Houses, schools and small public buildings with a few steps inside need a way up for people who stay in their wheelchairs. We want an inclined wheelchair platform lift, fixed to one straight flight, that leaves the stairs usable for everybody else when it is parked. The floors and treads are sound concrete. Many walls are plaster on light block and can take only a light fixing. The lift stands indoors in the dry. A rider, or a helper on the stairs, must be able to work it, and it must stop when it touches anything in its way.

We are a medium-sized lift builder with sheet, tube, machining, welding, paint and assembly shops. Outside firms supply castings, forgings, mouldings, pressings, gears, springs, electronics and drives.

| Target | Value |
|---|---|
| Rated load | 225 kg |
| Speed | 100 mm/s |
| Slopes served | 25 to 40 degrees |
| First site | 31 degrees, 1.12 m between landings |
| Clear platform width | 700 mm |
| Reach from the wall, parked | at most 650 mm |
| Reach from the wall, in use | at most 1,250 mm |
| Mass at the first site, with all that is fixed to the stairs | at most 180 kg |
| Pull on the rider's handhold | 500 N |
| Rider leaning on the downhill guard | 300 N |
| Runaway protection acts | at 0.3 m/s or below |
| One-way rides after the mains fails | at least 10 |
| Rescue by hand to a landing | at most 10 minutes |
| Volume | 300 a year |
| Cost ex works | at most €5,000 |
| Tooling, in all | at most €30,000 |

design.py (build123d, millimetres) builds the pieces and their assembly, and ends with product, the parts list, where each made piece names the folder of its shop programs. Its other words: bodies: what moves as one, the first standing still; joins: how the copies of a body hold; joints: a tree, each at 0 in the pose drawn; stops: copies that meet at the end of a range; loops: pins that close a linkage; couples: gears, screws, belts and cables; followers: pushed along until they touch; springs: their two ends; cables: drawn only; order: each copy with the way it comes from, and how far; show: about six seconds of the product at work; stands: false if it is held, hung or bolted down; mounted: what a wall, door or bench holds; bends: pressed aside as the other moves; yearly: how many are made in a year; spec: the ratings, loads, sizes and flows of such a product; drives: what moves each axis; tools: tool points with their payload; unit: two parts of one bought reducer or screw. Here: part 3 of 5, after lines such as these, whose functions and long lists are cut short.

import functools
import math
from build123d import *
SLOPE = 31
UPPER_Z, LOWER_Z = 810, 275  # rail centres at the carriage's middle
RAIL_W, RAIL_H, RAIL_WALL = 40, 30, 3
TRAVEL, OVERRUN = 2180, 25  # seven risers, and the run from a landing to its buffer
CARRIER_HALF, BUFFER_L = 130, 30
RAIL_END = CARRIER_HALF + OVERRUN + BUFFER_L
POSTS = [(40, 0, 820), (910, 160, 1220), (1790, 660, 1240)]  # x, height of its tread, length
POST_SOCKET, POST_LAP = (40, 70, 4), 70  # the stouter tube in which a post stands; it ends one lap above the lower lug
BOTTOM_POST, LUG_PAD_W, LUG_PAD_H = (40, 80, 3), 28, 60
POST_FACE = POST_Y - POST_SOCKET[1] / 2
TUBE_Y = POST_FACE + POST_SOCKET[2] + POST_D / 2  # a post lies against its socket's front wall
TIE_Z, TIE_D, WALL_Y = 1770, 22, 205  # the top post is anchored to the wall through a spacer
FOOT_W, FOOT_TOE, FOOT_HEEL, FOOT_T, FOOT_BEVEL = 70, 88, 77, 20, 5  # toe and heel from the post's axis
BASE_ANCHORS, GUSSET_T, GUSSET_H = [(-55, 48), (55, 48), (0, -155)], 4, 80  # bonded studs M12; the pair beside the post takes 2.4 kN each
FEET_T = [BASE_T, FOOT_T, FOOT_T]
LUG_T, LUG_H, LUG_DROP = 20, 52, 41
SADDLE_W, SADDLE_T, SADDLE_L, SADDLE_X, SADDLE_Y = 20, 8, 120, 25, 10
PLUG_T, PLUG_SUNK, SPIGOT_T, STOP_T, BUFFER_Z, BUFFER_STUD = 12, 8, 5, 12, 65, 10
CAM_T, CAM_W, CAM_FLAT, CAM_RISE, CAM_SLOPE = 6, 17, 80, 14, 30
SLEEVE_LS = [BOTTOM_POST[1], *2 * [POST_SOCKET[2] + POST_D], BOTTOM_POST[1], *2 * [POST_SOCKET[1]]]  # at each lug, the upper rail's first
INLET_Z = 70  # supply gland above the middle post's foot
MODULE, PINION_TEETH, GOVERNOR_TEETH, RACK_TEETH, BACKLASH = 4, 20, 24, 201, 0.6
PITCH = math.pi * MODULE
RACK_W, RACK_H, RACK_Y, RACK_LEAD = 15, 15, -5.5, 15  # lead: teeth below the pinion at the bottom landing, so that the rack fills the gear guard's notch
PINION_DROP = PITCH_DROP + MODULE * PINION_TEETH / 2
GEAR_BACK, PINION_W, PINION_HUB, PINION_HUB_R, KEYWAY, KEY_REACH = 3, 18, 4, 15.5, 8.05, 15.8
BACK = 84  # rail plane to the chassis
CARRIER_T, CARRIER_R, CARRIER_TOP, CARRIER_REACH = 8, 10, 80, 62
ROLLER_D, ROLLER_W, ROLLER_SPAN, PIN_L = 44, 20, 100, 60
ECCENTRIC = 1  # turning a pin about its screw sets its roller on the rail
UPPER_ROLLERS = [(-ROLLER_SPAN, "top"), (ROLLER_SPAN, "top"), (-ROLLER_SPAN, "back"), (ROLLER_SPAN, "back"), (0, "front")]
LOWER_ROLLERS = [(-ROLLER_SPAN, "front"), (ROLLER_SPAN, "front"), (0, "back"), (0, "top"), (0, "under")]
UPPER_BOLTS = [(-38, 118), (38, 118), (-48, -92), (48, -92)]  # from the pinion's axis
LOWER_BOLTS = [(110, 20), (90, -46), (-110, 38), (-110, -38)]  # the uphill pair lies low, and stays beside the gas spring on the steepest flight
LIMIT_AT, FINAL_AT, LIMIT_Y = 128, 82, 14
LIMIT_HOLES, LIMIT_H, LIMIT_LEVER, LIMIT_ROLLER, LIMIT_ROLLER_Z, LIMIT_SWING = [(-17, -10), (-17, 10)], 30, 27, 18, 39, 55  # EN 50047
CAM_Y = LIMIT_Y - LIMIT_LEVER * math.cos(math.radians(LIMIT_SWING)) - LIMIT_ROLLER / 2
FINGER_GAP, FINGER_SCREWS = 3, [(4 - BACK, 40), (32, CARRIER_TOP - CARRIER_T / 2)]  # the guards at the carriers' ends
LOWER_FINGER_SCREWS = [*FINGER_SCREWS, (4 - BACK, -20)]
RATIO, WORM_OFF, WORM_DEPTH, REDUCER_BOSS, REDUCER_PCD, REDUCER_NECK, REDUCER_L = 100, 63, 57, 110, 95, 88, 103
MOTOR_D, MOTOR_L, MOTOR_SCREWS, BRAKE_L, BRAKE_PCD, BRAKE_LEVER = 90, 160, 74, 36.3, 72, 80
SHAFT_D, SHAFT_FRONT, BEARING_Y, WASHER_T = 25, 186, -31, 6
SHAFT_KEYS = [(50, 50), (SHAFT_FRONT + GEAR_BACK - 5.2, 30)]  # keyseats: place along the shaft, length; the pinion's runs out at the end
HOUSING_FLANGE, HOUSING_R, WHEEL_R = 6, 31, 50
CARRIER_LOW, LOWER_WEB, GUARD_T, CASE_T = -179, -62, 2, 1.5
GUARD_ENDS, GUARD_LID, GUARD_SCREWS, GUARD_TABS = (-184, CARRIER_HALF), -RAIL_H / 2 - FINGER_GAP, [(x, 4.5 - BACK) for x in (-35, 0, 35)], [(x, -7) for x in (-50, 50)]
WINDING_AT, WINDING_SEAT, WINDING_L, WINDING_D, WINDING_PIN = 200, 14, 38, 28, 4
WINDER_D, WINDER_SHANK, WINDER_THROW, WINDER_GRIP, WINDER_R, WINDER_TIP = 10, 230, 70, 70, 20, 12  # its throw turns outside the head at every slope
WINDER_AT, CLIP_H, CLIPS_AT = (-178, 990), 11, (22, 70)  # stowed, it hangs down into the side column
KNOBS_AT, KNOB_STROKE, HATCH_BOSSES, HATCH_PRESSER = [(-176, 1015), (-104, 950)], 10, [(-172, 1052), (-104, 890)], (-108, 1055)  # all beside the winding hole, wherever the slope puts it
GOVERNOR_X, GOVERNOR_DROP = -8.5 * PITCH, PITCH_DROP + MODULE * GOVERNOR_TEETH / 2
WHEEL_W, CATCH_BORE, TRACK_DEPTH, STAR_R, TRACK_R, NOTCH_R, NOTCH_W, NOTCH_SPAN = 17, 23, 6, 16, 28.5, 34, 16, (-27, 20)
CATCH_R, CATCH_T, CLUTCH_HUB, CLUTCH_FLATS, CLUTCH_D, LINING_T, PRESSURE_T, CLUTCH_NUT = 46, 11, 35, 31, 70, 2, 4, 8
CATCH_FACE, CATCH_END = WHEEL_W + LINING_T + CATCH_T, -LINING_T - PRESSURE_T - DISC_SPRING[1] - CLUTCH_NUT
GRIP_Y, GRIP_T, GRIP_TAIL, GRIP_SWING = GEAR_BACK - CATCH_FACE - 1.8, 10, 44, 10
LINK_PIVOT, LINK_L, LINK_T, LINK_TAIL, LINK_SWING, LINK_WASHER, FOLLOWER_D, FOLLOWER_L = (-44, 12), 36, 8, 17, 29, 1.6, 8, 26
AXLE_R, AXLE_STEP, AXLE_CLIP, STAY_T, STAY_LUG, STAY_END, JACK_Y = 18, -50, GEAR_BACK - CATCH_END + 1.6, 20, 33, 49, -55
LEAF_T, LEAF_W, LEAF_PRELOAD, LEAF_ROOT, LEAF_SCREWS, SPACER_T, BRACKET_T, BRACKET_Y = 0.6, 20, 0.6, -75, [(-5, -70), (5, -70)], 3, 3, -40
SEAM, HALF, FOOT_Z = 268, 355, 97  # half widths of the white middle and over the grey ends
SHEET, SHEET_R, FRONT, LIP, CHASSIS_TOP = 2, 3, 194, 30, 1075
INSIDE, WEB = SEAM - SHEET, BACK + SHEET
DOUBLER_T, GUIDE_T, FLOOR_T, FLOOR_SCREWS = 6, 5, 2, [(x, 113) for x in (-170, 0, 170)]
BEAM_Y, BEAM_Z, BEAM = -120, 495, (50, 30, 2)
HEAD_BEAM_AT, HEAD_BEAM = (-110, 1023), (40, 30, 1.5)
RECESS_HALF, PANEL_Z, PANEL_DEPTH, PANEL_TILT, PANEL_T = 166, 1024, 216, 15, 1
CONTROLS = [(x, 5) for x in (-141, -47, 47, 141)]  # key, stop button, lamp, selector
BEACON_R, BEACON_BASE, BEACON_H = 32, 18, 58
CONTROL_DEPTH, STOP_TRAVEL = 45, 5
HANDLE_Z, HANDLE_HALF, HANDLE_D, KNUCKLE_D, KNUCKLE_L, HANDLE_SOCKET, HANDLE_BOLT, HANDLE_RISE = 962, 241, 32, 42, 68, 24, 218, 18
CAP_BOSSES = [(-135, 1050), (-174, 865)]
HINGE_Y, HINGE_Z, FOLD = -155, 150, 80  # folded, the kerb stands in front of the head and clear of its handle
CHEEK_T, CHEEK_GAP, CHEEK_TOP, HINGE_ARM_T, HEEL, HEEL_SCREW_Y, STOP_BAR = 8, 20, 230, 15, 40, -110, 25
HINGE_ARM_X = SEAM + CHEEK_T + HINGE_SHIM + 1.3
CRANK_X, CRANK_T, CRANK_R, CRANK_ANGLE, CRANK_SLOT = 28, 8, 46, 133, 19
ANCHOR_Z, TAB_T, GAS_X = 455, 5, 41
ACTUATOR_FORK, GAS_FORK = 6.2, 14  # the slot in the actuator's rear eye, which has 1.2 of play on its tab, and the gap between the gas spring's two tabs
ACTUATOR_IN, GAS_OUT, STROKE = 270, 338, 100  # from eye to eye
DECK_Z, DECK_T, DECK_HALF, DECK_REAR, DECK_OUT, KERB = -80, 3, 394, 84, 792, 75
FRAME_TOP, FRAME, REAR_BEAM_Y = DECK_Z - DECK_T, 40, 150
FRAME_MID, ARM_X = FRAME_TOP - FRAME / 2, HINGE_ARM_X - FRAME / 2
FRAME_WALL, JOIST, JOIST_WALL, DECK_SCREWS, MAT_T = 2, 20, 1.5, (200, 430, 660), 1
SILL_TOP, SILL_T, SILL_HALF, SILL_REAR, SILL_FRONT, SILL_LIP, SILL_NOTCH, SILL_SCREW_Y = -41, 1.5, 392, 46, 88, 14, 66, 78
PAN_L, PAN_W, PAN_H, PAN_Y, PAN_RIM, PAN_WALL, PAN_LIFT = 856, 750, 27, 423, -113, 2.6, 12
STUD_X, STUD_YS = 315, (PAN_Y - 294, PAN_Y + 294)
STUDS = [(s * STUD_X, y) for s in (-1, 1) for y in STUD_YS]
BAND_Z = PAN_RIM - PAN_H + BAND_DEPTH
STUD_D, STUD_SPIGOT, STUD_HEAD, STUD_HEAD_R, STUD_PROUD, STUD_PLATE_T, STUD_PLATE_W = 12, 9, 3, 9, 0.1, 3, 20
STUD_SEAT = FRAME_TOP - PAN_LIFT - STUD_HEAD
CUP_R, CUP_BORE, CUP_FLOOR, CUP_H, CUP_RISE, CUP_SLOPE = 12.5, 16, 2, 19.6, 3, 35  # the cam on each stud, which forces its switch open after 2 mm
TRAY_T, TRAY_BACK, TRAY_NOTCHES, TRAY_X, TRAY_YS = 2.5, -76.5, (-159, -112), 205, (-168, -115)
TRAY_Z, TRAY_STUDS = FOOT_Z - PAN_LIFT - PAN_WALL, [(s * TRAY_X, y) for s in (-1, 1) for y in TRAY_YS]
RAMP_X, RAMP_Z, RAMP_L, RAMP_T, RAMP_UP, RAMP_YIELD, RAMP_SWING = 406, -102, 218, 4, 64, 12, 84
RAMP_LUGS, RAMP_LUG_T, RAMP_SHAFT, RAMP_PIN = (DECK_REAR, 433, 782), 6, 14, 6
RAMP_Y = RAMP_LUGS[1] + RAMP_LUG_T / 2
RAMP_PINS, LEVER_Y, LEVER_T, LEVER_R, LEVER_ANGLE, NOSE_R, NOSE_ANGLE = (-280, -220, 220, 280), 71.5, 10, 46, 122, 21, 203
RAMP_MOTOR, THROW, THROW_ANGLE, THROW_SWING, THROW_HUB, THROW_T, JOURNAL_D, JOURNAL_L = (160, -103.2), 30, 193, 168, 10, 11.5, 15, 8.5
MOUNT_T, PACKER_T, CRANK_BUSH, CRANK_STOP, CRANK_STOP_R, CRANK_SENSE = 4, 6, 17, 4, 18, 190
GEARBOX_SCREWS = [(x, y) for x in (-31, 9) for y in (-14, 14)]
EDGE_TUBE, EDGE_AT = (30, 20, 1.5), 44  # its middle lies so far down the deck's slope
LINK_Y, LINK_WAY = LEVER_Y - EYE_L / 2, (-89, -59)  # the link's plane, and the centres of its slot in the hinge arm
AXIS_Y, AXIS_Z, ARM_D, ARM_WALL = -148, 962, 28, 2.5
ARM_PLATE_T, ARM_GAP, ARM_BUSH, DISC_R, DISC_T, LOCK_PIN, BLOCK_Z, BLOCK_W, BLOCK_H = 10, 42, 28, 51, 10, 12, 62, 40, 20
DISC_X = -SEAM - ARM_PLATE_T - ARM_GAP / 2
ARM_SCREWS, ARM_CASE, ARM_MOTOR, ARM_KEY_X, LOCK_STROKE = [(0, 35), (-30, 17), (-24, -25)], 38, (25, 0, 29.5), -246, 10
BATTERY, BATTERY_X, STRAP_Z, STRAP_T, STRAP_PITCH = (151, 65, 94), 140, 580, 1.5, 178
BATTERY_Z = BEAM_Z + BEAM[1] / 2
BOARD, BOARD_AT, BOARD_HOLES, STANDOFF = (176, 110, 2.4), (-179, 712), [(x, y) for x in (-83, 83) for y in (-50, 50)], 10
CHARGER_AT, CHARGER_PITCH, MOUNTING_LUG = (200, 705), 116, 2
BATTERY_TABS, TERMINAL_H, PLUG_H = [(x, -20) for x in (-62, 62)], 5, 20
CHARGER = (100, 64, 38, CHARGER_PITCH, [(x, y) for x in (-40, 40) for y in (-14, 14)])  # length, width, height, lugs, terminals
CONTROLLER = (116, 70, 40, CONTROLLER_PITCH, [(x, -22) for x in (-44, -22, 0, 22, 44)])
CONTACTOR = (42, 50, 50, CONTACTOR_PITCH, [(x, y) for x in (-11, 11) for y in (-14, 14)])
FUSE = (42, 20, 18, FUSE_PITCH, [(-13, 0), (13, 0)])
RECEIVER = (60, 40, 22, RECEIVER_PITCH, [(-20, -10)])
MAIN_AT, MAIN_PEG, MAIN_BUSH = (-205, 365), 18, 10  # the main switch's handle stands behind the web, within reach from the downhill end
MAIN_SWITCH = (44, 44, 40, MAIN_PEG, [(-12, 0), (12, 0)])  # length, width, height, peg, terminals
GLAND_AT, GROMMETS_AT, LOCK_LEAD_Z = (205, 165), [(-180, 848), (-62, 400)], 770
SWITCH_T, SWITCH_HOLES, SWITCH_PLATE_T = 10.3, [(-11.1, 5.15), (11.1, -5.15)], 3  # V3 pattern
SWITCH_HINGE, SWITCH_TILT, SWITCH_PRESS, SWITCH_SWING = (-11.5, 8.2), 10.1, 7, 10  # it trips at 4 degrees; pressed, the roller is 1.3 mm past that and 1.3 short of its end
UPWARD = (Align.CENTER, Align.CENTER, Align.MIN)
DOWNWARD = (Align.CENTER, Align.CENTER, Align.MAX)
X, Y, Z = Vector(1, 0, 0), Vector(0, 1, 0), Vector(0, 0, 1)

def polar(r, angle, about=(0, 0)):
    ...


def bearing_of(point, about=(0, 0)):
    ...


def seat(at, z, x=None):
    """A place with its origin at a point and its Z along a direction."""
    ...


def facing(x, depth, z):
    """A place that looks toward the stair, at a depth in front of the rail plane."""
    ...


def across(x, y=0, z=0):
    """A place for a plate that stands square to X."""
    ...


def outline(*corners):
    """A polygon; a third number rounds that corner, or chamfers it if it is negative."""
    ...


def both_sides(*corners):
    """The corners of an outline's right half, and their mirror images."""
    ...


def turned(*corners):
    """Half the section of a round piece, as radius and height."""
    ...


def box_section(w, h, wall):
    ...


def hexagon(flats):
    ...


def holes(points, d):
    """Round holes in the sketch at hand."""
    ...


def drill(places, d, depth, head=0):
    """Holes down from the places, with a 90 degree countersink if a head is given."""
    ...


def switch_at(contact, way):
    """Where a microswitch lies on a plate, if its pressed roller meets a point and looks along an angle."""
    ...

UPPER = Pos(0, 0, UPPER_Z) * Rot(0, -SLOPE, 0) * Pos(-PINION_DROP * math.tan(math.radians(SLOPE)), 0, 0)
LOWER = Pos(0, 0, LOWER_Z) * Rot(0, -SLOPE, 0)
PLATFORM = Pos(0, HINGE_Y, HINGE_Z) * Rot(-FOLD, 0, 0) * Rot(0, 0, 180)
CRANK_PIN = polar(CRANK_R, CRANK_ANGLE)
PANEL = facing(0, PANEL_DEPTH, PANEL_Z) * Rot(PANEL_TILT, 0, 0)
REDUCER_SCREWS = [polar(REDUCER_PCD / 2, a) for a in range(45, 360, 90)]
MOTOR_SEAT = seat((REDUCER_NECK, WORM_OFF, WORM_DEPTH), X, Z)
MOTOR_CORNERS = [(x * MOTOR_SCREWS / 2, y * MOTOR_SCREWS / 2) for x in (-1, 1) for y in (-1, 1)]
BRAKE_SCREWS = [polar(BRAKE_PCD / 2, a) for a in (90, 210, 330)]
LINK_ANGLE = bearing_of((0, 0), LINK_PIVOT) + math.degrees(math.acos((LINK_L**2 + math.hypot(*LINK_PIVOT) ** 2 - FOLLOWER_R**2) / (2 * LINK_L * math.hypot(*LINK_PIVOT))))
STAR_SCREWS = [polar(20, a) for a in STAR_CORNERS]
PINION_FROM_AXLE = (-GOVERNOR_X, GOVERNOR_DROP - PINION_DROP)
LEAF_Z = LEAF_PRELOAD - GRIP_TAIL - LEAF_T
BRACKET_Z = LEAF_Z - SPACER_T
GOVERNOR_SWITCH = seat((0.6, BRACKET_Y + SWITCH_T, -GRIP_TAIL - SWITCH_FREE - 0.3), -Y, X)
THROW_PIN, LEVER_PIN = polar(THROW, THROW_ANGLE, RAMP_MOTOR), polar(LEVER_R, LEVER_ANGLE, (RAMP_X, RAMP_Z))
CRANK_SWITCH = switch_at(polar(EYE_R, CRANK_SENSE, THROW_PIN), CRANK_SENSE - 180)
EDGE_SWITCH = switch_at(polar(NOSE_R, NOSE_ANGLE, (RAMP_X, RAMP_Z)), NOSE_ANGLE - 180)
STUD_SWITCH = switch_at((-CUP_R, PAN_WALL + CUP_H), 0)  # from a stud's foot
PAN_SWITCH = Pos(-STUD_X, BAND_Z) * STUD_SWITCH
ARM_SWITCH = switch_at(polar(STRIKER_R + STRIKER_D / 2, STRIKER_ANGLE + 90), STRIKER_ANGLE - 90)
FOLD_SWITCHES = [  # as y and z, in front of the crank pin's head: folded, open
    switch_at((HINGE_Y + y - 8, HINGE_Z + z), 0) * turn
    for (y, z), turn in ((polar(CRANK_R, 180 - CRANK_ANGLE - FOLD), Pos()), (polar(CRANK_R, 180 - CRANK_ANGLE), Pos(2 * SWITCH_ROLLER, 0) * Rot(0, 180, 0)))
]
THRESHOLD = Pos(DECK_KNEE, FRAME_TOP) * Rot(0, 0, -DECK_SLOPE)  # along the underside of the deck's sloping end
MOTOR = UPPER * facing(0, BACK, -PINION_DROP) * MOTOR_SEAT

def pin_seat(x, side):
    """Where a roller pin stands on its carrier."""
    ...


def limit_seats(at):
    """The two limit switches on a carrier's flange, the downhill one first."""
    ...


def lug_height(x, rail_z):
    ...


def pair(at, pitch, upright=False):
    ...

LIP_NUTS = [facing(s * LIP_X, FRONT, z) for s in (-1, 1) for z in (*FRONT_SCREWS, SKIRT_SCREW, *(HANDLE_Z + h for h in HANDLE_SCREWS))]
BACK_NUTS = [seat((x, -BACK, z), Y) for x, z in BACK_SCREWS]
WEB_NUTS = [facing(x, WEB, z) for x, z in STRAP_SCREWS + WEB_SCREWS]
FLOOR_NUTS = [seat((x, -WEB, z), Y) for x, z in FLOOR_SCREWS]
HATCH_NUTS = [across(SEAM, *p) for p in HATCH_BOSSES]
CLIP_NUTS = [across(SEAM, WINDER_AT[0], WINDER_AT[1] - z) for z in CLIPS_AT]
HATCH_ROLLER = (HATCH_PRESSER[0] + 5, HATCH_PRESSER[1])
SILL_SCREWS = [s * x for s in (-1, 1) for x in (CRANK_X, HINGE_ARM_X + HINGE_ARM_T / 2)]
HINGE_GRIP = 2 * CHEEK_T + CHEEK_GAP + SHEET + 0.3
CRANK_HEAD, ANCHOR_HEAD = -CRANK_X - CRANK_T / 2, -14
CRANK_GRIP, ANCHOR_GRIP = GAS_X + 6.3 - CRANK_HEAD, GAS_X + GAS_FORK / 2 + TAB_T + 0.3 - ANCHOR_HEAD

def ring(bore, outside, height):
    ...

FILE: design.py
def make_clutch_nut():  # DIN 981 KM7
    with BuildPart() as nut:
        revolve(turned((CLUTCH_HUB / 2, 0), (26, 0), (26, CLUTCH_NUT - 2.3), (22, CLUTCH_NUT), (CLUTCH_HUB / 2, CLUTCH_NUT)), Axis.Z)
        with PolarLocations(26, 4):
            Box(4, 5, CLUTCH_NUT, align=UPWARD, mode=Mode.SUBTRACT)
    return nut.part


def make_tool_clip():
    r = WINDER_D / 2
    with BuildPart() as clip:
        with BuildSketch(Plane.XZ):
            with Locations((0, CLIP_H)):
                Circle(r + 0.5)
            Rectangle(2 * r - 0.8, CLIP_H, align=(Align.CENTER, Align.MIN))
            with Locations((0, CLIP_H)):
                Circle(r, mode=Mode.SUBTRACT)
            with Locations((0, 0.5)):
                Rectangle(2 * r - 1.8, 2 * CLIP_H, align=(Align.CENTER, Align.MIN), mode=Mode.SUBTRACT)
        extrude(amount=6, both=True)
        drill([(0, 0, 0.5)], 4.5, 0.5)
    return clip.part


def make_release_bush():
    with BuildPart() as bush:
        revolve(turned((0, -8), (6, -8), (6, 0), (9, 0), (9, 16, -0.8), (3.1, 16), (3.1, -5), (0, -5)), Axis.Z)
    return bush.part


def make_release_knob():
    with BuildPart() as knob:
        revolve(turned((0, -5), (3, -5), (3, 20), (13, 26, 2), (13, 36, 4), (0, 36)), Axis.Z)
    return knob.part


def make_circlip(groove, t, lug, back):  # DIN 471, sprung onto the groove's floor
    r = groove / 2 - 0.03
    with BuildPart() as clip:
        with BuildSketch():
            with Locations((0, 0.2 * back)):
                Circle(r + 0.8 * back)
            Rectangle(2.4 * lug, r + lug, align=(Align.CENTER, Align.MAX))
            Circle(r + lug, mode=Mode.INTERSECT)
            Circle(r, mode=Mode.SUBTRACT)
            Rectangle(0.6 * lug, 2 * r, align=(Align.CENTER, Align.MAX), mode=Mode.SUBTRACT)
            holes([polar(r + lug / 2, 270 + s * 45 * lug / (r + lug / 2)) for s in (-1, 1)], 0.45 * lug)
        extrude(amount=t)
    return clip.part


def make_bush(bore, outside, length, flange):
    wall, r = (outside - bore) / 2, bore / 2 + 0.03
    with BuildPart() as bush:
        revolve(turned((r, wall - length), (outside / 2, wall - length, -0.4), (outside / 2, 0), (flange / 2, 0), (flange / 2, wall), (r, wall, -0.4)), Axis.Z)
    return bush.part


def make_wing_screw():  # DIN 316 M8
    with BuildPart() as piece:
        Cone(8, 6.3, 10, align=UPWARD)
        for s in (-1, 1):
            extrude(Plane.XZ * outline((s * 4, 1.5), (s * 19.5, 9, 5), (s * 19.5, 20, 5), (s * 10, 20, 4), (s * 4, 9)), 1.6, both=True)
        Cylinder(4, 25, align=DOWNWARD)
    return piece.part


def make_buffer():
    with BuildPart() as buffer:
        revolve(turned((0, -BUFFER_STUD), (4, -BUFFER_STUD, -0.8), (4, 0), (15, 0), (15, BUFFER_L, 2), (0, BUFFER_L)), Axis.Z)
    return buffer.part


def make_tube_plug(w, h, wall, cap):
    with BuildPart() as plug:
        with BuildSketch():
            RectangleRounded(w, h, 2 * wall)
        extrude(amount=cap)
        fillet(plug.edges().group_by(Axis.Z)[-1], 2)
        extrude(box_section(w - 2 * wall, h - 2 * wall, wall / 2), -15)
    return plug.part


def make_arm_plug():
    bore = ARM_D / 2 - ARM_WALL
    with BuildPart() as plug:
        revolve(turned((0, 0), (bore - 2.8, 0), (bore - 2.8, -13), (bore - 1.2, -13), (bore - 1.2, 0), (ARM_D / 2, 0), (ARM_D / 2, 3, 2), (0, 3)), Axis.Z)
        with Locations(*[(0, 0, z) for z in (-3, -6, -9, -12)]):  # ribs, as the tube squeezes them
            add(ring(2 * bore - 3, 2 * bore, 0.9))
    return plug.part


def make_gland():
    with BuildPart() as gland:
        revolve(turned((3.3, -8), (6, -8), (6, 5.5), (8.3, 5.5), (8.3, 22, 3), (3.3, 22)), Axis.Z)
        extrude(hexagon(15), 3.5)
        drill([(0, 0, 4)], 6.6, 4)
    return gland.part


def make_grommet():
    with BuildPart() as grommet:
        revolve(turned((7.5, -SHEET - 2), (11.5, -SHEET - 2, 1), (11.5, -SHEET), (10, -SHEET), (10, 0), (12.5, 0), (12.5, 2, 1), (7.5, 2)), Axis.Z)
    return grommet.part


def make_lead_grommet(hole, plate):
    r = hole / 2
    with BuildPart() as grommet:
        revolve(turned((r - 1.5, -1.5), (r + 1.5, -1.5, 0.7), (r + 1.5, 0), (r, 0), (r, plate), (r + 1.5, plate), (r + 1.5, plate + 1.5, 0.7), (r - 1.5, plate + 1.5)), Axis.Z)
    return grommet.part


def make_standoff():
    with BuildPart() as standoff:
        extrude(hexagon(5.5), STANDOFF)
        Cylinder(1.5, 6, align=DOWNWARD)
        drill([(0, 0, STANDOFF)], 3, 7)
    return standoff.part

# ---------------------------------------------------------------- Bought drives


def make_reducer_case():
    with BuildPart() as case:
        extrude(Plane.XY.offset(15) * outline((-72, -72, 14), (72, -72, 14), (72, WORM_OFF + 39, 6), (-72, WORM_OFF + 39, 6)), 84)
        Cylinder(REDUCER_BOSS / 2, 15, align=UPWARD)
        with BuildSketch(Plane(MOTOR_SEAT)):
            RectangleRounded(MOTOR_D, MOTOR_D, 6)
        extrude(amount=72 - REDUCER_NECK)
        with Locations((0, 0, WORM_DEPTH)):
            Cylinder(WHEEL_R + 2, 30, mode=Mode.SUBTRACT)
        drill([(0, 0, REDUCER_L)], 40.2, REDUCER_L)
        drill([MOTOR_SEAT], 24.2, 140)
        drill([seat((*p, 0), -Z) for p in REDUCER_SCREWS], 8, 14)
        drill([MOTOR_SEAT * Pos(*p) for p in MOTOR_CORNERS], 6, 14)
    return case.part


def hollow_shaft(bore, key, reach, start, end):
    """Cuts a bore with its keyway on +X."""
    with BuildSketch(Plane.XY.offset(start)) as sketch:
        Circle(bore / 2)
        Rectangle(reach, key, align=(Align.MIN, Align.CENTER))
    extrude(sketch.sketch, end - start, mode=Mode.SUBTRACT)


def make_reducer_wheel():
    with BuildPart() as wheel:
        revolve(turned((0, 3), (20, 3), (20, WORM_DEPTH - 13), (WHEEL_R, WORM_DEPTH - 13), (WHEEL_R, WORM_DEPTH + 13), (20, WORM_DEPTH + 13), (20, REDUCER_L), (0, REDUCER_L)), Axis.Z)
        hollow_shaft(SHAFT_D, 8, KEY_REACH, 3, REDUCER_L)
    return wheel.part


def make_reducer_worm():
    with BuildPart() as worm:
        with Locations((0, 0, -0.1)):
            Cylinder(12, 139.8, align=DOWNWARD)
        hollow_shaft(14, 5, 9.3, -34, 0)
    return worm.part


def make_travel_motor():
    with BuildPart() as motor:
        with BuildSketch():
            RectangleRounded(MOTOR_D, MOTOR_D, 6)
            holes(MOTOR_CORNERS, 6.6)
        extrude(amount=8)
        revolve(turned((0, 8), (MOTOR_D / 2 - 1, 8), (MOTOR_D / 2 - 1, MOTOR_L - 30), (MOTOR_D / 2, MOTOR_L - 30), (MOTOR_D / 2, MOTOR_L, -1), (0, MOTOR_L)), Axis.Z)
        with Locations((0, 0, MOTOR_L / 2)):
            Cylinder(28.5, MOTOR_L - 50, mode=Mode.SUBTRACT)
        drill([(0, 0, MOTOR_L)], 14.2, MOTOR_L)
        drill([(*p, MOTOR_L) for p in BRAKE_SCREWS], 4, 11)
    return motor.part


def make_travel_rotor():  # with its keys, and a flat for the winding hub
    end = WINDING_AT + WINDING_SEAT
    with BuildPart() as rotor:
        revolve(turned((0, -30), (7, -30, -0.5), (7, 30), (28, 30), (28, MOTOR_L - 30), (7, MOTOR_L - 30), (7, end, -0.5), (0, end)), Axis.Z)
        for z, length in ((-16, 22), (MOTOR_L + 9, 16)):
            with BuildSketch(Plane((4, 0, z), Z, X)):
                SlotOverall(length, 5)
            extrude(amount=5)
        with Locations((6, 0, end)):
            Box(2, 14, WINDING_SEAT - 2, align=(Align.MIN, Align.CENTER, Align.MAX), mode=Mode.SUBTRACT)
    return rotor.part


def make_brake():
    with BuildPart() as brake:
        revolve(turned((12.5, 6), (43, 6), (43, 11), (43.5, 11), (43.5, BRAKE_L, -0.8), (12.5, BRAKE_L)), Axis.Z)
        with Locations(*BRAKE_SCREWS):
            Cylinder(4, 6, align=UPWARD)
        with Locations(seat((0, -40, BRAKE_L - 6), -Y)):  # hand release, which points up, away from the chassis flange
            Cylinder(4, BRAKE_LEVER - 40, align=UPWARD)
        drill([(*p, BRAKE_L) for p in BRAKE_SCREWS], 4.3, BRAKE_L)
    return brake.part


def make_brake_disc():
    with BuildPart() as disc:
        Cylinder(31, 6, align=UPWARD)
        Cylinder(12, 18, align=UPWARD)
        hollow_shaft(14, 5, 9.3, 0, 18)
    return disc.part


def make_actuator():  # its eye's pin lies along Y, its motor at -X
    with BuildPart() as housing:
        with BuildSketch(Plane.XY.offset(18)):
            with Locations((-23, 0)):
                SlotCenterToCenter(46, 52)
        extrude(amount=45)
        fillet(housing.edges().filter_by(Axis.Z, reverse=True), 2.5)
        Box(28, 28, 18, align=UPWARD)
        Cylinder(14, 28, rotation=(90, 0, 0))
        with Locations((0, 0, 12)):
            Box(30, ACTUATOR_FORK, 28, align=DOWNWARD, mode=Mode.SUBTRACT)
        Cylinder(5.1, 28, rotation=(90, 0, 0), mode=Mode.SUBTRACT)
        revolve(turned((12.65, 63), (19, 63), (19, 234), (20.5, 234), (20.5, 248), (12.65, 248)), Axis.Z)
        with Locations((-46, 0, 63)):
            Cylinder(21, 92, align=UPWARD)
    return housing.part


def make_actuator_rod():  # from its eye
    with BuildPart() as rod:
        revolve(turned((0, 64 - ACTUATOR_IN), (12.5, 64 - ACTUATOR_IN), (12.5, 12.5, -2), (0, 12.5)), Axis.Z)
        Cylinder(5.1, 25, rotation=(90, 0, 0), mode=Mode.SUBTRACT)
    return rod.part


def gas_eye(way):
    with BuildPart() as eye:
        Cylinder(10, 12, rotation=(90, 0, 0))
        with Locations((0, 0, way * 16)):
            Box(14, 12, 32)
        Cylinder(5.05, 12, rotation=(90, 0, 0), mode=Mode.SUBTRACT)
    return eye.part


def make_gas_spring():
    with BuildPart() as tube:
        add(gas_eye(1))
        revolve(turned((0, 32), (14, 32, 5), (14, 203, 2), (7.1, 203), (7.1, 38), (0, 38)), Axis.Z)
    return tube.part


def make_gas_spring_rod():  # from its eye
    with BuildPart() as rod:
        add(gas_eye(-1))
        with Locations((0, 0, -32)):
            Cylinder(7, 166, align=DOWNWARD)
    return rod.part


def make_ramp_gearmotor():
    with BuildPart() as gearbox:
        extrude(outline((-40, -20, 3), (18, -20, 3), (18, 20, 3), (-40, 20, 3)), -33)
        Cylinder(6.5, 1, align=UPWARD)
        with Locations(seat((-40, 0, -16.5), -X)):
            Cylinder(15.75, 52, align=UPWARD)
        drill([(0, 0, 1)], 8.1, 32)
        drill(GEARBOX_SCREWS, 4, 8)
    return gearbox.part


def make_ramp_gearmotor_shaft():  # its flat faces -X
    end = DECK_REAR + MOUNT_T + PACKER_T - LEVER_Y - 0.5
    with BuildPart() as shaft:
        revolve(turned((0, -30), (4, -30), (4, end, -0.4), (0, end)), Axis.Z)
        with Locations((-3, 0, end)):
            Box(2, 8, 10, align=(Align.MAX, Align.CENTER, Align.MAX), mode=Mode.SUBTRACT)
    return shaft.part


def make_arm_gearmotor():
    with BuildPart() as case:
        revolve(turned((12.1, 0), (42, 0, -2), (42, ARM_CASE, -2), (12.1, ARM_CASE)), Axis.Z)
        with Locations(seat(ARM_MOTOR, -Y)):
            Cylinder(12, 55, align=UPWARD)
            with Locations((0, 0, 55)):
                Cylinder(28, 105, align=UPWARD)
        drill([(*p, ARM_CASE) for p in ARM_SCREWS], 6.4, ARM_CASE)
    return case.part


def make_arm_gearmotor_output():
    with BuildPart() as output:
        Cylinder(12, ARM_CASE, align=UPWARD)
        hollow_shaft(14, 5, 9.3, 0, ARM_CASE)
    return output.part


def make_lock_solenoid():  # from its shoulder
    with BuildPart() as solenoid:
        revolve(turned((0, -75), (17, -75, -1), (17, 0, -1), (8, 0), (8, BLOCK_H, -1), (5.05, BLOCK_H), (5.05, -32), (0, -32)), Axis.Z)
    return solenoid.part


def make_lock_bolt():
    with BuildPart() as bolt:
        revolve(turned((0, -32 + LOCK_STROKE), (5, -32 + LOCK_STROKE), (5, BLOCK_H + 9, -1), (0, BLOCK_H + 9)), Axis.Z)
    return bolt.part


# ---------------------------------------------------------------- Bought electrics


def make_switch():  # V3, sealed
    middle = SWITCH_T / 2
    with BuildPart() as body:
        with BuildSketch():
            RectangleRounded(27.8, 15.9, 1)
            holes(SWITCH_HOLES, 3.1)
        extrude(amount=SWITCH_T)
        with Locations((*SWITCH_HINGE, 1.2), (*SWITCH_HINGE, SWITCH_T - 1.2)):
            Box(3, 2, 2.4)
        with Locations((*SWITCH_HINGE, middle)):
            Cylinder(0.8, SWITCH_T - 2, mode=Mode.SUBTRACT)
        with Locations((15.9, -3, middle)):  # its lead's boss
            Box(4, 7, 7)
    return body.part


def make_switch_lever():  # about its hinge
    with BuildPart() as arm:
        Cylinder(0.7, SWITCH_T - 2.2)
        with Locations((12.5, 0.65, 0)):
            Box(25, 0.5, 4.4)
        with Locations((25, 1.6, 0)):
            Box(3, 2.4, 4.4)
        with Locations((25, 3.6, 0)):
            Cylinder(2.4, 3.2)
    return arm.part


def make_limit_switch():  # from its lever's axis
    with BuildPart() as body:
        extrude(outline((-62, -15.5, 2), (-11, -15.5, 2), (-11, -12), (12, -12, 3), (12, 12, 3), (-11, 12), (-11, 15.5, 2), (-62, 15.5, 2)), LIMIT_H)
        with Locations(seat((-62, 0, LIMIT_H / 2), -X)):
            Cylinder(9, 12, align=UPWARD)
        drill([(0, 0, LIMIT_H)], 6.1, 12)
        for d, depth in ((4.3, LIMIT_H), (7.6, 7)):
            drill([(*p, LIMIT_H) for p in LIMIT_HOLES], d, depth)
    return body.part


def make_limit_lever():
    top = LIMIT_ROLLER_Z - 4
    with BuildPart() as arm:
        with BuildSketch(Plane.XY.offset(top)):
            SlotCenterPoint((0, LIMIT_LEVER / 2), (0, 0), 12)
        extrude(amount=LIMIT_H + 0.5 - top)
        with Locations((0, 0, top)):
            Cylinder(3, top - LIMIT_H + 11.9, align=DOWNWARD)
        with Locations((0, LIMIT_LEVER, LIMIT_ROLLER_Z)):
            Cylinder(LIMIT_ROLLER / 2, 8)
    return arm.part


def make_battery():
    with BuildPart() as battery:
        with BuildSketch():
            RectangleRounded(*BATTERY[:2], 3)
        extrude(amount=BATTERY[2])
        fillet(battery.edges().group_by(Axis.Z)[-1], 2)
        with Locations(*[(*p, BATTERY[2]) for p in BATTERY_TABS]):
            Box(0.8, 6.3, 8, align=UPWARD)
    return battery.part


def module(length, width, height, pitch, terminals):
    """A case on two mounting lugs, with terminals on its face."""
    with BuildPart() as case:
        with BuildSketch():
            SlotCenterToCenter(pitch, 12)
            holes(pair((0, 0), pitch), 4.5)
        extrude(amount=MOUNTING_LUG)
        with BuildSketch():
            RectangleRounded(length, width, 3)
        extrude(amount=height)
        with Locations(*[(*p, height) for p in terminals]):
            Cylinder(3.5, TERMINAL_H, align=UPWARD)
    return case.part


def make_charger():
    return module(*CHARGER)


def make_motor_controller():
    return module(*CONTROLLER)


def make_contactor():
    return module(*CONTACTOR)


def make_fuse():
    return module(*FUSE)


def make_main_switch():  # its peg keeps it from turning in its 22 mm hole
    length, width, height, peg, terminals = MAIN_SWITCH
    with BuildPart() as case:
        with BuildSketch():
            RectangleRounded(length, width, 6)
        extrude(amount=height)
        with Locations(*[(*p, height) for p in terminals]):
            Cylinder(3.5, TERMINAL_H, align=UPWARD)
        Cylinder(11, MAIN_BUSH, align=DOWNWARD)
        with Locations((0, peg, 0)):
            Cylinder(1.5, SHEET, align=DOWNWARD)
        Cylinder(6.1, MAIN_BUSH, align=DOWNWARD, mode=Mode.SUBTRACT)
        Cylinder(9.1, 4.2, align=UPWARD, mode=Mode.SUBTRACT)
    return case.part


def make_main_handle():  # narrow enough to pass the hole and the fixing ring
    with BuildPart() as handle:
        revolve(turned((0, 4), (9, 4), (9, 0), (6, 0), (6, -MAIN_BUSH - 4), (0, -MAIN_BUSH - 4)), Axis.Z)
        extrude(Plane.XZ * outline(*both_sides((10, -MAIN_BUSH - 2), (10, -MAIN_BUSH - 22, 4))), 3, both=True)
    return handle.part


def make_receiver():
    return module(*RECEIVER)


def make_board_connector():  # header with its keyed plug
    with BuildPart() as connector:
        Box(16.6, 7.3, 9.2, align=UPWARD)
        extrude(Plane.YZ * outline((-3.6, 9.2), (7, 9.2), (7, 15), (3, PLUG_H), (-3.6, PLUG_H)), 7.7, both=True)
    return connector.part


def make_control_body(height, pocket):  # 22 mm barrel with its key
    with BuildPart() as body:
        revolve(turned((0, -14), (11, -14), (11, 0), (15, 0), (15, height, -1.2), (pocket / 2, height), (pocket / 2, 0), (0, 0)), Axis.Z)
        Box(3, 12.7, PANEL_T - 0.1, align=(Align.CENTER, Align.MIN, Align.MAX))
    return body.part


def make_control_nut():
    with BuildPart() as nut:
        with BuildSketch():
            Circle(14.5)
            holes([(0, 0)], 22)
            holes([polar(14.8, a) for a in range(0, 360, 60)], 2.6)
        extrude(amount=-5)
    return nut.part


def make_contact_block(blocks):
    with BuildPart() as block:
        with Locations((0, 0, -10)):
            Box(30, 34, 10, align=DOWNWARD)
        drill([(0, 0, -10)], 22, 4)
        with Locations((0, 0, -20)):
            Box(10 * blocks, 38, CONTROL_DEPTH - 20, align=DOWNWARD)
    return block.part


def make_stop_head():
    with BuildPart() as head:
        revolve(turned((0, STOP_TRAVEL), (9, STOP_TRAVEL), (9, 17), (15, 17, 1), (15, 30, 8), (0, 30)), Axis.Z)
    return head.part


def make_key_barrel():
    with BuildPart() as lock:
        revolve(turned((0, 0.1), (9.5, 0.1), (9.5, 10.5, -0.6), (0, 10.5)), Axis.Z)
        with Locations((0, 0, 10.5)):
            Box(2, 9, 8, mode=Mode.SUBTRACT)
    return lock.part


def make_selector_handle():
    with BuildPart() as handle:
        revolve(turned((0, 0.1), (11.5, 0.1), (11.5, 9.5), (0, 9.5)), Axis.Z)
        with BuildSketch(Plane.XY.offset(9.5)):
            RectangleRounded(8, 27, 3.5)
        extrude(amount=15, taper=3)
    return handle.part


def make_lamp():
    with BuildPart() as lamp:
        revolve(turned((0, -CONTROL_DEPTH), (11, -CONTROL_DEPTH), (11, 0), (14.5, 0), (14.5, 3), (13.5, 3), (13.5, 12, 4), (0, 12)), Axis.Z)
    return lamp.part


def make_beacon_base():
    with BuildPart() as base:
        revolve(turned((0, -14), (11, -14), (11, 0), (BEACON_R, 0), (BEACON_R, BEACON_BASE, 4), (0, BEACON_BASE)), Axis.Z)
    return base.part


def make_beacon_lens():
    with BuildPart() as lens:
        revolve(turned((0, BEACON_BASE), (BEACON_R - 6, BEACON_BASE), (BEACON_R - 7, BEACON_BASE + 12, 10), (5, BEACON_H, 5), (0, BEACON_H)), Axis.Z)
    return lens.part


def make_blanking_plug():
    with BuildPart() as plug:
        revolve(turned((0, -14), (11, -14), (11, 0), (17, 0), (17, 4, 3), (0, 4)), Axis.Z)
    return plug.part


# ---------------------------------------------------------------- Where each copy stands

SIDES = (-1, 1)
UPHILL, NORMAL = Plane(UPPER).x_dir, Plane(UPPER).z_dir
FLIP = Rot(180, 0, 0)


def spot(place, *point):
    return (place * Pos(*point)).position


def up(place):
    return Plane(place).z_dir


def raised(places, z):
    return [place * Pos(0, 0, z) for place in places]


def fronts(points, depth):
    return [facing(x, depth, z) for x, z in points]


def pointing(start, end):
    """A place at one pin of the fold drive, whose Z looks at the other and whose -X looks at the stair."""
    return seat(start, end - start, X.cross(end - start))


def upright(side, v, t=0):
    """A place on the platform for a plate that fills v to v + t, with its X outward and its Y up."""
    return PLATFORM * seat((0, v + t * (side > 0), 0), -side * Y, side * X)


def inward(side, point, v, angle=0):
    """A place on the platform whose Z looks at the fold axis, and whose X is turned up from outward by an angle."""
    return PLATFORM * seat((side * point[0], v, point[1]), -Y, Vector(side * math.cos(math.radians(angle)), 0, math.sin(math.radians(angle))))


ENDS = [rail * end for end in (Pos(), Pos(TRAVEL, 0, 0) * Rot(0, 0, 180)) for rail in (UPPER, LOWER)]
LUGS = [Pos(x, 0, lug_height(x, z)) for z in (UPPER_Z, LOWER_Z) for x, _, _ in POSTS]
POST_DEPTHS = [BOTTOM_POST[1], POST_SOCKET[1], POST_SOCKET[1]]
FEET = [Pos(x, POST_FACE + depth / 2, z) for (x, z, _), depth in zip(POSTS, POST_DEPTHS)]
POST_SEATS = [foot * Pos(0, 0, t) for foot, t in zip(FEET, FEET_T)]
TUBE_SEATS = POST_SEATS[:1] + [Pos(x, TUBE_Y, z + FOOT_T) for x, z, _ in POSTS[1:]]
POST_TOPS = [place * Pos(0, 0, length) for place, (_, _, length) in zip(TUBE_SEATS, POSTS)]
SLEEVES = [lug * seat((0, POST_FACE, 0), Y, X) for lug in LUGS]
POST_BOLTS = [place * Pos(0, 0, length + 2.5) for place, length in zip(SLEEVES, SLEEVE_LS)]
INLET = POST_SEATS[1] * seat((-POST_SOCKET[0] / 2, 0, INLET_Z), -X)
PINS = [UPPER * pin_seat(*r) for r in UPPER_ROLLERS] + [LOWER * pin_seat(*r) for r in LOWER_ROLLERS]
FINGER_GUARDS = [rail * across(s * (CARRIER_HALF + GUARD_T / 2) - GUARD_T / 2) for rail in (UPPER, LOWER) for s in SIDES]
BOLTS = [UPPER * facing(x, BACK, z - PINION_DROP) for x, z in UPPER_BOLTS] + [LOWER * facing(x, BACK, z) for x, z in LOWER_BOLTS]
NUT_SEATS = raised(BOLTS[:4], SHEET + DOUBLER_T) + raised(BOLTS[4:], SHEET + GUIDE_T)
REDUCER = UPPER * facing(0, BACK, -PINION_DROP)
HOUSING = UPPER * seat((0, -BACK, -PINION_DROP), Y, X)
SHAFT = HOUSING * Pos(0, 0, BACK - SHAFT_FRONT)
END_WASHERS = [REDUCER * Pos(0, 0, REDUCER_L), SHAFT * Pos(0, 0, SHAFT_FRONT + GEAR_BACK)]
GOVERNOR = UPPER * Pos(GOVERNOR_X, 0, -GOVERNOR_DROP)
WHEEL = GOVERNOR * facing(0, -GEAR_BACK, 0) * Rot(0, 0, 180 / GOVERNOR_TEETH)
GRIP = GOVERNOR * facing(0, -GRIP_Y, 0)
LINK = GRIP * Pos(*LINK_PIVOT, GRIP_T + LINK_WASHER + 0.2) * Rot(0, 0, LINK_ANGLE)
STAY = GOVERNOR * Rot(0, -bearing_of(PINION_FROM_AXLE), 0)
HINGE_PINS = [seat((s * (SEAM + 2 * CHEEK_T + CHEEK_GAP), HINGE_Y, HINGE_Z), -s * X, Y) for s in SIDES]
HEELS = [Pos(s * (SEAM + CHEEK_T + CHEEK_GAP / 2), HEEL_SCREW_Y, 0) for s in SIDES]
ANCHOR, CRANK = Vector(0, BEAM_Y, ANCHOR_Z), spot(PLATFORM, 0, *CRANK_PIN)
FOLD_PINS = [across(ANCHOR_HEAD, ANCHOR.Y, ANCHOR.Z), across(CRANK_HEAD, CRANK.Y, CRANK.Z)]
STRUT = pointing(ANCHOR, CRANK)
STRUT_L = (CRANK - ANCHOR).length
RAMPS = [upright(s, RAMP_Y) * Pos(RAMP_X, RAMP_Z) * Rot(0, 0, RAMP_UP) for s in SIDES]
GEARBOXES = [inward(s, RAMP_MOTOR, DECK_REAR + MOUNT_T + PACKER_T) for s in SIDES]
THROWS = [inward(s, RAMP_MOTOR, LEVER_Y + THROW_T, THROW_ANGLE) for s in SIDES]
EYES = [inward(s, pin, LEVER_Y, bearing_of(LEVER_PIN, THROW_PIN)) for s in SIDES for pin in (THROW_PIN, LEVER_PIN)]
LINKS = raised(EYES[::2], LEVER_Y - LINK_Y)
PAN_PLATES = [PLATFORM * seat((0, y - s * SWITCH_T / 2, 0), s * Y, -s * X) for s in SIDES for y in STUD_YS]
STUD_FEET = [PLATFORM * Pos(x, y, BAND_Z) for x, y in STUDS] + [Pos(*p, TRAY_Z) for p in TRAY_STUDS]
TRAY_WAYS = [(x > 0) == (y > TRAY_YS[0]) for x, y in TRAY_STUDS]  # the front switches stand outboard of their studs, the rear ones inboard
TRAY_SEATS = [foot * seat((0, 0, 0), -Y if way else Y, X if way else -X) for foot, way in zip(STUD_FEET[4:], TRAY_WAYS)]
ARM = across(0, AXIS_Y, AXIS_Z)
LOCK = Pos(DISC_X, AXIS_Y, AXIS_Z - BLOCK_Z - BLOCK_H / 2)
HANDLE_SEATS = [seat((s * HANDLE_BOLT, -FRONT, HANDLE_Z), -Y, s * X) for s in SIDES]
KEY_SEAT, STOP_SEAT, LAMP_SEAT, SELECTOR_SEAT = [PANEL * Pos(*p, PANEL_T) for p in CONTROLS]
MAIN_SEAT = facing(MAIN_AT[0], WEB, MAIN_AT[1])
BOARD_SEAT = facing(BOARD_AT[0], WEB + DOUBLER_T + STANDOFF, BOARD_AT[1]) * Rot(0, 0, 90)
BATTERIES = [Pos(s * BATTERY_X, -WEB - BATTERY[1] / 2, BATTERY_Z) * Rot(0, 0, 180 * (s > 0)) for s in SIDES]  # the plus tab of each lies at its +X
BOSSES = [seat((-SEAM, *p), -X) for p in CAP_BOSSES]
KNOBS = [across(SEAM, *p) for p in KNOBS_AT]
WINDER = seat((SEAM + CLIP_H, *WINDER_AT), X, -Z)
FOLD_PLATE = across(CRANK_HEAD - 4 - SWITCH_T)
HATCH_SWITCH = seat((SEAM, HATCH_ROLLER[0], HATCH_ROLLER[1] + SWITCH_T / 2), -Z, Y) * switch_at((0, 0), 90)
LIMIT_SEATS = [rail * place for rail, at in ((UPPER, LIMIT_AT), (LOWER, FINAL_AT)) for place in limit_seats(at)]

# Limit switches: the cam that presses each, and whether it does in this pose
LIMITS = {"bottom landing": ("Limit cam-1", True), "top landing": ("Limit cam-3", False), "bottom final": ("Limit cam-2", False), "top final": ("Limit cam-4", False)}
# Microswitches: place, the body that carries it, what presses it, whether it is pressed in this pose, and whether it is screwed on from its underside
SWITCHES = {
    "overspeed": (GOVERNOR * GOVERNOR_SWITCH, "carriage", "Safety cam-1", False, True),
    "folded": (FOLD_PLATE * FOLD_SWITCHES[0], "carriage", "Crank pin-1", True, False),
    "open": (FOLD_PLATE * Pos(0, 0, SWITCH_T) * FOLD_SWITCHES[1], "carriage", "Crank pin-1", False, True),
    "arm level": (ARM * Pos(0, 0, -SEAM - ARM_PLATE_T - SWITCH_T) * ARM_SWITCH, "carriage", "Striker-1", False, True),
    "hatch": (HATCH_SWITCH, "carriage", "Cap boss-3", True, True),
    **{f"crank {k}": (upright(s, DECK_REAR - SWITCH_T, SWITCH_T) * CRANK_SWITCH, "platform", f"Ramp crank-{k}", True, s < 0) for k, s in enumerate(SIDES, 1)},
    **{f"edge {k}": (upright(s, DECK_REAR - SWITCH_T, SWITCH_T) * EDGE_SWITCH, "platform", f"Ramp lever-{k}", False, s < 0) for k, s in enumerate(SIDES, 1)},
    **{f"pan {k}": (place * PAN_SWITCH, "platform", f"Pan cam-{k}", False, False) for k, place in enumerate(PAN_PLATES, 1)},
    **{f"tray {k}": (place * Pos(0, 0, -SWITCH_T / 2) * STUD_SWITCH, "carriage", f"Pan cam-{k + 4}", False, not way) for k, (place, way) in enumerate(zip(TRAY_SEATS, TRAY_WAYS), 1)},
}
SWITCH_SEATS = [entry[0] for entry in SWITCHES.values()]
FIXED_SWITCHES = [4, 6, 7, 8, 9]  # these lie on the plate that carries their cam's bearing, and need no setting
SET_SWITCHES = [k for k in range(1, len(SWITCHES) + 1) if k not in FIXED_SWITCHES]
SWITCH_FACES = [place * Rot(0, 0, bearing_of(SWITCH_HOLES[1])) * (FLIP if under else Pos(0, 0, SWITCH_T)) for place, _, _, _, under in SWITCHES.values()]  # where the screws' heads bear
SWITCH_SCREWS = [[face * Pos(*p) for p in pair((0, 0), math.dist(*SWITCH_HOLES))] for face in SWITCH_FACES]

PLACES = {
    # Track
    "Rail": [rail * across(-RAIL_END) for rail in (UPPER, LOWER)],
    "Rack": [UPPER * Pos(-RACK_LEAD * PITCH, RACK_Y, -RAIL_H / 2) * FLIP],
    "Rail saddle": [lug * Rot(0, -SLOPE, 0) * across(SADDLE_X, SADDLE_Y + SADDLE_W / 2, LUG_DROP - (RAIL_H + SADDLE_T) / 2) for lug in LUGS],
    "Rail lug": [lug * Rot(0, -SLOPE, 0) * across(-LUG_T / 2, 0, LUG_DROP) for lug in LUGS],
    "Post washer": raised(POST_BOLTS, -2.5),
    "Bottom post bolt": POST_BOLTS[::3],
    "Post bolt": POST_BOLTS[1:3] + POST_BOLTS[4:],
    "Rail plug": [end * across(PLUG_SUNK - RAIL_END) for end in ENDS],
    "End stop": [end * across(-RAIL_END - STOP_T) for end in ENDS],
    "Stop spigot": [end * across(-RAIL_END) for end in ENDS],
    "Limit cam": [end * Pos(-RAIL_END, CAM_Y, CARRIER_TOP + LIMIT_ROLLER_Z - CAM_T / 2) for end in ENDS],
    "End stop bolt": [end * seat((-RAIL_END - STOP_T, 0, 0), -X) for end in ENDS],
    "Buffer": [end * across(-RAIL_END, 0, BUFFER_Z) for end in ENDS],
    "Bottom post": POST_SEATS[:1],
    "Middle post": TUBE_SEATS[1:2],
    "Top post": TUBE_SEATS[2:],
    "Middle socket": POST_SEATS[1:2],
    "Top socket": POST_SEATS[2:],
    "Bottom sleeve": SLEEVES[::3],
    "Post sleeve": SLEEVES[1:3],
    "Socket sleeve": SLEEVES[4:],
    "Post pad": SLEEVES[1:3],
    "Bottom foot": FEET[:1],
    "Foot gusset": [POST_SEATS[0] * across(s * (BOTTOM_POST[0] + GUSSET_T) / 2 - GUSSET_T / 2) for s in SIDES],
    "Post foot": FEET[1:],
    "Bottom post plug": POST_TOPS[:1],
    "Post plug": POST_TOPS[1:],
    "Wall spacer": [seat((POSTS[2][0], WALL_Y, TIE_Z), -Y)],
    "Cable gland": [INLET, seat((GLAND_AT[0], -BACK, GLAND_AT[1]), Y)],
    # Chassis
    "Chassis": [Pos()],
    "Drive plate": [facing(0, WEB, 0)],
    "Guide plate": [facing(0, WEB, LOWER_Z)],
    "Floor plate": [Pos()],
    "Cover nut": LIP_NUTS + BACK_NUTS + HATCH_NUTS + FLOOR_NUTS,
    "Mounting nut": WEB_NUTS + CLIP_NUTS,
    "Floor screw": [seat((x, -BACK, z), Y) for x, z in FLOOR_SCREWS],
    "Cross beam": [across(-INSIDE, BEAM_Y, BEAM_Z)],
    "Head beam": [across(-INSIDE, *HEAD_BEAM_AT)],
    "Anchor tab": [across(x - TAB_T / 2, BEAM_Y, ANCHOR_Z) for x in (0, *(GAS_X + s * (GAS_FORK + TAB_T) / 2 for s in SIDES))],
    "Hinge cheek": [across(s * (SEAM + x + CHEEK_T / 2) - CHEEK_T / 2, HINGE_Y, HINGE_Z) for s in SIDES for x in (0, CHEEK_T + CHEEK_GAP)],
    "Stop bar": [heel * facing(0, -16, CHEEK_TOP - STOP_BAR / 2) for heel in HEELS],
    "Heel screw": raised(HEELS, HINGE_Z + HEEL + 60),
    "Heel nut": raised(HEELS, CHEEK_TOP),
    "Inner arm plate": [ARM * Pos(0, 0, -SEAM - ARM_PLATE_T)],
    "Outer arm plate": [ARM * Pos(0, 0, -SEAM - 2 * ARM_PLATE_T - ARM_GAP)],
    "Lock block": [ARM * Pos(0, s * BLOCK_Z, DISC_X - ARM_GAP / 2) for s in SIDES],
    "Switch plate": raised([HATCH_SWITCH], SWITCH_T + SWITCH_PLATE_T),
    "Fold switch plate": raised([FOLD_PLATE], -SWITCH_PLATE_T),
    "Tray bridge": [Pos(s * TRAY_X, 0, 0) for s in SIDES],
    "Tray switch plate": [place * Pos(0, 0, -SWITCH_T / 2 - SWITCH_PLATE_T if way else SWITCH_T / 2) for place, way in zip(TRAY_SEATS, TRAY_WAYS)],
    "Foot tray": [Pos()],
    # Carriers and travel drive
    "Upper carrier": [UPPER],
    "Lower carrier": [LOWER],
    "Carrier pivot": [LOWER * facing(0, BACK - 18, 0)],
    "Carrier bolt": [bolt * Pos(0, 0, -CARRIER_T) * FLIP for bolt in BOLTS],
    "Carrier washer": NUT_SEATS,
    "Carrier nut": raised(NUT_SEATS, 2.5),
    "Roller pin": PINS,

    "Roller pin screw": [pin * Pos(ECCENTRIC, 0, -CARRIER_T) * FLIP for pin in PINS],
    "Roller": [pin * Pos(0, 0, PIN_L) * Rot(0, 0, 90) for pin in PINS],
    "Roller bearing inner ring": [pin * Pos(0, 0, PIN_L + z) for pin in PINS for z in (0, ROLLER_W - 9)],
    "Roller bearing outer ring": [pin * Pos(0, 0, PIN_L + z) for pin in PINS for z in (0, ROLLER_W - 9)],
    "Roller spacer": raised(PINS, PIN_L + 9),
    "Roller circlip": raised(PINS, PIN_L + ROLLER_W + 0.05),
    "Finger guard": FINGER_GUARDS[:2],
    "Lower finger guard": FINGER_GUARDS[2:],
    "Finger guard screw": [rail * seat((s * (CARRIER_HALF + GUARD_T), *p), s * X) for rail, screws in ((UPPER, FINGER_SCREWS), (LOWER, LOWER_FINGER_SCREWS)) for s in SIDES for p in screws],
    "Bearing housing": [HOUSING],
    "Shaft bearing inner ring": raised([SHAFT], SHAFT_FRONT + BEARING_Y),
    "Shaft bearing outer ring": raised([SHAFT], SHAFT_FRONT + BEARING_Y),
    "Drive shaft": [SHAFT],
    "Reducer key": [SHAFT * seat((SHAFT_D / 2 - 4, 0, SHAFT_KEYS[0][0]), X, Z)],
    "Pinion key": [SHAFT * seat((SHAFT_D / 2 - 4, 0, SHAFT_KEYS[1][0]), X, Z)],
    "Pinion": [UPPER * facing(0, -GEAR_BACK, -PINION_DROP)],
    "End washer": END_WASHERS,
    "End screw": raised(END_WASHERS, WASHER_T),
    "Reducer case": [REDUCER],
    "Reducer wheel": [REDUCER],
    "Reducer worm": [MOTOR],
    "Reducer screw": [HOUSING * Pos(*p, CARRIER_T + HOUSING_FLANGE) for p in REDUCER_SCREWS],
    "Travel motor": [MOTOR],
    "Travel motor rotor": [MOTOR],
    "Motor screw": [MOTOR * Pos(*p, 8) for p in MOTOR_CORNERS],
    "Brake": raised([MOTOR], MOTOR_L),
    "Brake disc": raised([MOTOR], MOTOR_L),
    "Brake screw": [MOTOR * Pos(*p, MOTOR_L + BRAKE_L) for p in BRAKE_SCREWS],
    "Winding hub": raised([MOTOR], WINDING_AT),
    "Winding hub screw": [MOTOR * seat((WINDING_D / 2, 0, WINDING_AT + WINDING_SEAT / 2), X)],
    "Gear guard": [UPPER],
    "Guard lid": [UPPER],
    "Lid screw": [UPPER * seat((x, CARRIER_T + CASE_T - BACK, z), Y) for x, z in GUARD_TABS],
    "Guard screw": [UPPER * seat((*p, CARRIER_LOW - CASE_T), -Z) for p in GUARD_SCREWS],
    # Rescue
    "Winding crank": [WINDER],
    "Winding pin": [WINDER * seat((WINDER_TIP, 0, 0), Y)],
    "Tool clip": CLIP_NUTS,
    "Clip screw": raised(CLIP_NUTS, 0.5),
    "Release bush": KNOBS,
    "Release knob": KNOBS,
    # Overspeed gear
    "Governor axle": [GOVERNOR * seat((0, -BACK, 0), Y, X)],
    "Governor stay": [STAY],
    "Jack screw": [STAY * across(math.hypot(*PINION_FROM_AXLE) - HOUSING_R - 6.4, JACK_Y)],
    "Jack nut": [STAY * across(STAY_END, JACK_Y)],
    "Governor wheel": [WHEEL],
    "Catch disc": [WHEEL],
    "Clutch lining": [WHEEL * Pos(0, 0, z) for z in (WHEEL_W, -LINING_T)],
    "Pressure ring": raised([WHEEL], -LINING_T - PRESSURE_T),
    "Disc spring": raised([WHEEL], CATCH_END + CLUTCH_NUT),
    "Clutch nut": [WHEEL * Pos(0, 0, CATCH_END + CLUTCH_NUT) * FLIP],
    "Governor star": raised([WHEEL], CATCH_FACE - TRACK_DEPTH),
    "Star screw": [WHEEL * Pos(*p, CATCH_FACE) for p in STAR_SCREWS],
    "Governor bush": [WHEEL * Pos(0, 0, CATCH_FACE), WHEEL * Pos(0, 0, CATCH_END) * FLIP],
    "Governor circlip": [GOVERNOR * seat((0, AXLE_CLIP + 0.05, 0), Y, -X)],
    "Safety cam": [GRIP],
    "Link washer": [GRIP * Pos(*LINK_PIVOT, GRIP_T)],
    "Link screw": [GRIP * Pos(*LINK_PIVOT, GRIP_T)],
    "Governor link": [LINK],
    "Follower": [LINK * Pos(LINK_L, 0, LINK_T - FOLLOWER_L)],
    "Governor bracket": [GOVERNOR],
    "Leaf spacer": raised([GOVERNOR], BRACKET_Z),
    "Centring leaf": raised([GOVERNOR], LEAF_Z),
    "Leaf screw": [GOVERNOR * Pos(*p, LEAF_Z + LEAF_T) for p in LEAF_SCREWS],
    # Platform
    "Hinge arm": [PLATFORM * across(s * (HINGE_ARM_X + HINGE_ARM_T / 2) - HINGE_ARM_T / 2) for s in SIDES],
    "Hinge bush": [PLATFORM * seat((s * HINGE_ARM_X, 0, 0), -s * X) for s in SIDES],
    "Hinge shim": [seat((s * (SEAM + CHEEK_T), HINGE_Y, HINGE_Z), s * X) for s in SIDES],
    "Hinge pin": HINGE_PINS,
    "Hinge circlip": raised(HINGE_PINS, HINGE_GRIP + 0.1),
    "Fold crank": [PLATFORM * across(s * CRANK_X - CRANK_T / 2) for s in SIDES],
    "Crank boss": [seat((s * (CRANK_X - CRANK_T / 2), CRANK.Y, CRANK.Z), -s * X) for s in SIDES],
    "Anchor pin": FOLD_PINS[:1],
    "Crank pin": FOLD_PINS[1:],
    "Fold circlip": [pin * Pos(0, 0, grip + 0.1) for pin, grip in zip(FOLD_PINS, (ANCHOR_GRIP, CRANK_GRIP))],
    "Crank washer": [across(GAS_X - 8.3, CRANK.Y, CRANK.Z)],
    "Fold actuator": [STRUT],
    "Fold actuator rod": raised([STRUT], STRUT_L),
    "Gas spring": [Pos(GAS_X, 0, 0) * STRUT],
    "Gas spring rod": raised([Pos(GAS_X, 0, 0) * STRUT], STRUT_L),
    "Rear beam": [PLATFORM * across(0, REAR_BEAM_Y + FRAME / 2, FRAME_MID)],
    "Front beam": [PLATFORM * across(0, RAMP_LUGS[2] - JOIST / 2, FRAME_MID)],
    "Main arm": [PLATFORM * Pos(s * ARM_X, 0, FRAME_MID) for s in SIDES],
    "Joist": [inward(1, (0, FRAME_MID), RAMP_LUGS[2] - JOIST)],
    "Edge tube": [upright(s, v + RAMP_LUG_T, RAMP_LUGS[1] - RAMP_LUGS[0] - RAMP_LUG_T) * THRESHOLD * Pos(EDGE_AT, -EDGE_TUBE[1] / 2) for s in SIDES for v in RAMP_LUGS[:2]],
    **{name: [upright(s, v, RAMP_LUG_T) for s in SIDES] for name, v in zip(("Rear lug", "Middle lug", "Front lug"), RAMP_LUGS)},
    "Upper motor mount": [upright(-1, DECK_REAR, MOUNT_T)],
    "Lower motor mount": [upright(1, DECK_REAR, MOUNT_T)],
    "Mount packer": [upright(s, DECK_REAR + MOUNT_T, PACKER_T) * Pos(*RAMP_MOTOR) for s in SIDES],
    "Stud plate": [PLATFORM * seat((x, y, STUD_SEAT), Z, x * X) for x, y in STUDS],
    "Pan switch plate": PAN_PLATES,
    "Deck": [PLATFORM],
    "Deck nut": [PLATFORM * Pos(s * ARM_X, v, FRAME_TOP) for s in SIDES for v in DECK_SCREWS],
    "Deck screw": [PLATFORM * Pos(s * ARM_X, v, DECK_Z) for s in SIDES for v in DECK_SCREWS],
    "Deck mat": [PLATFORM * Pos(0, RAMP_Y, DECK_Z)],
    "Sill": [PLATFORM],
    "Sill screw": [PLATFORM * Pos(x, SILL_SCREW_Y, SILL_TOP) for x in SILL_SCREWS],
    "Underpan": [PLATFORM * Pos(0, PAN_Y, PAN_RIM) * FLIP],
    "Pan stud": STUD_FEET,
    "Pan cam": raised(STUD_FEET, PAN_WALL),
    "Pan spring": raised(STUD_FEET, PAN_WALL + CUP_FLOOR),
    "Pan washer": [foot * FLIP * Pos(0, 0, STUD_PROUD) for foot in STUD_FEET],
    "Pan screw": [foot * FLIP * Pos(0, 0, STUD_PROUD + 1.6) for foot in STUD_FEET],
    # Ramps, the uphill one first
    "Ramp": RAMPS,
    "Ramp mat": [ramp * seat((RAMP_L / 2 + 10, RAMP_SHAFT / 2 + 0.1 + RAMP_T, 0), Y, X) for ramp in RAMPS],
    "Ramp shaft": [RAMPS[0], RAMPS[1] * Rot(0, 180, 0)],
    "Ramp pin": [ramp * seat((0, 0, z), Y) for ramp in RAMPS for z in RAMP_PINS],
    "Ramp bush": [inward(s, (RAMP_X, RAMP_Z), v) * turn for s in SIDES for v, turn in ((RAMP_LUGS[0] + RAMP_LUG_T, FLIP), (RAMP_LUGS[1], Pos()), (RAMP_LUGS[2], Pos()))],
    "Ramp lever": [upright(s, LEVER_Y, LEVER_T) * Pos(RAMP_X, RAMP_Z) * Rot(0, 0, LEVER_ANGLE) for s in SIDES],
    "Lever pin": [inward(s, (RAMP_X, RAMP_Z), LEVER_Y + LEVER_T / 2, RAMP_UP - 90) * seat((0, 0, 0), X) for s in SIDES],
    "Ramp gearmotor": GEARBOXES,
    "Ramp gearmotor shaft": [box * Rot(0, 0, s * THROW_ANGLE) for s, box in zip(SIDES, GEARBOXES)],
    "Gearmotor screw": [box * Pos(*p, PACKER_T + MOUNT_T) for box in GEARBOXES for p in GEARBOX_SCREWS],
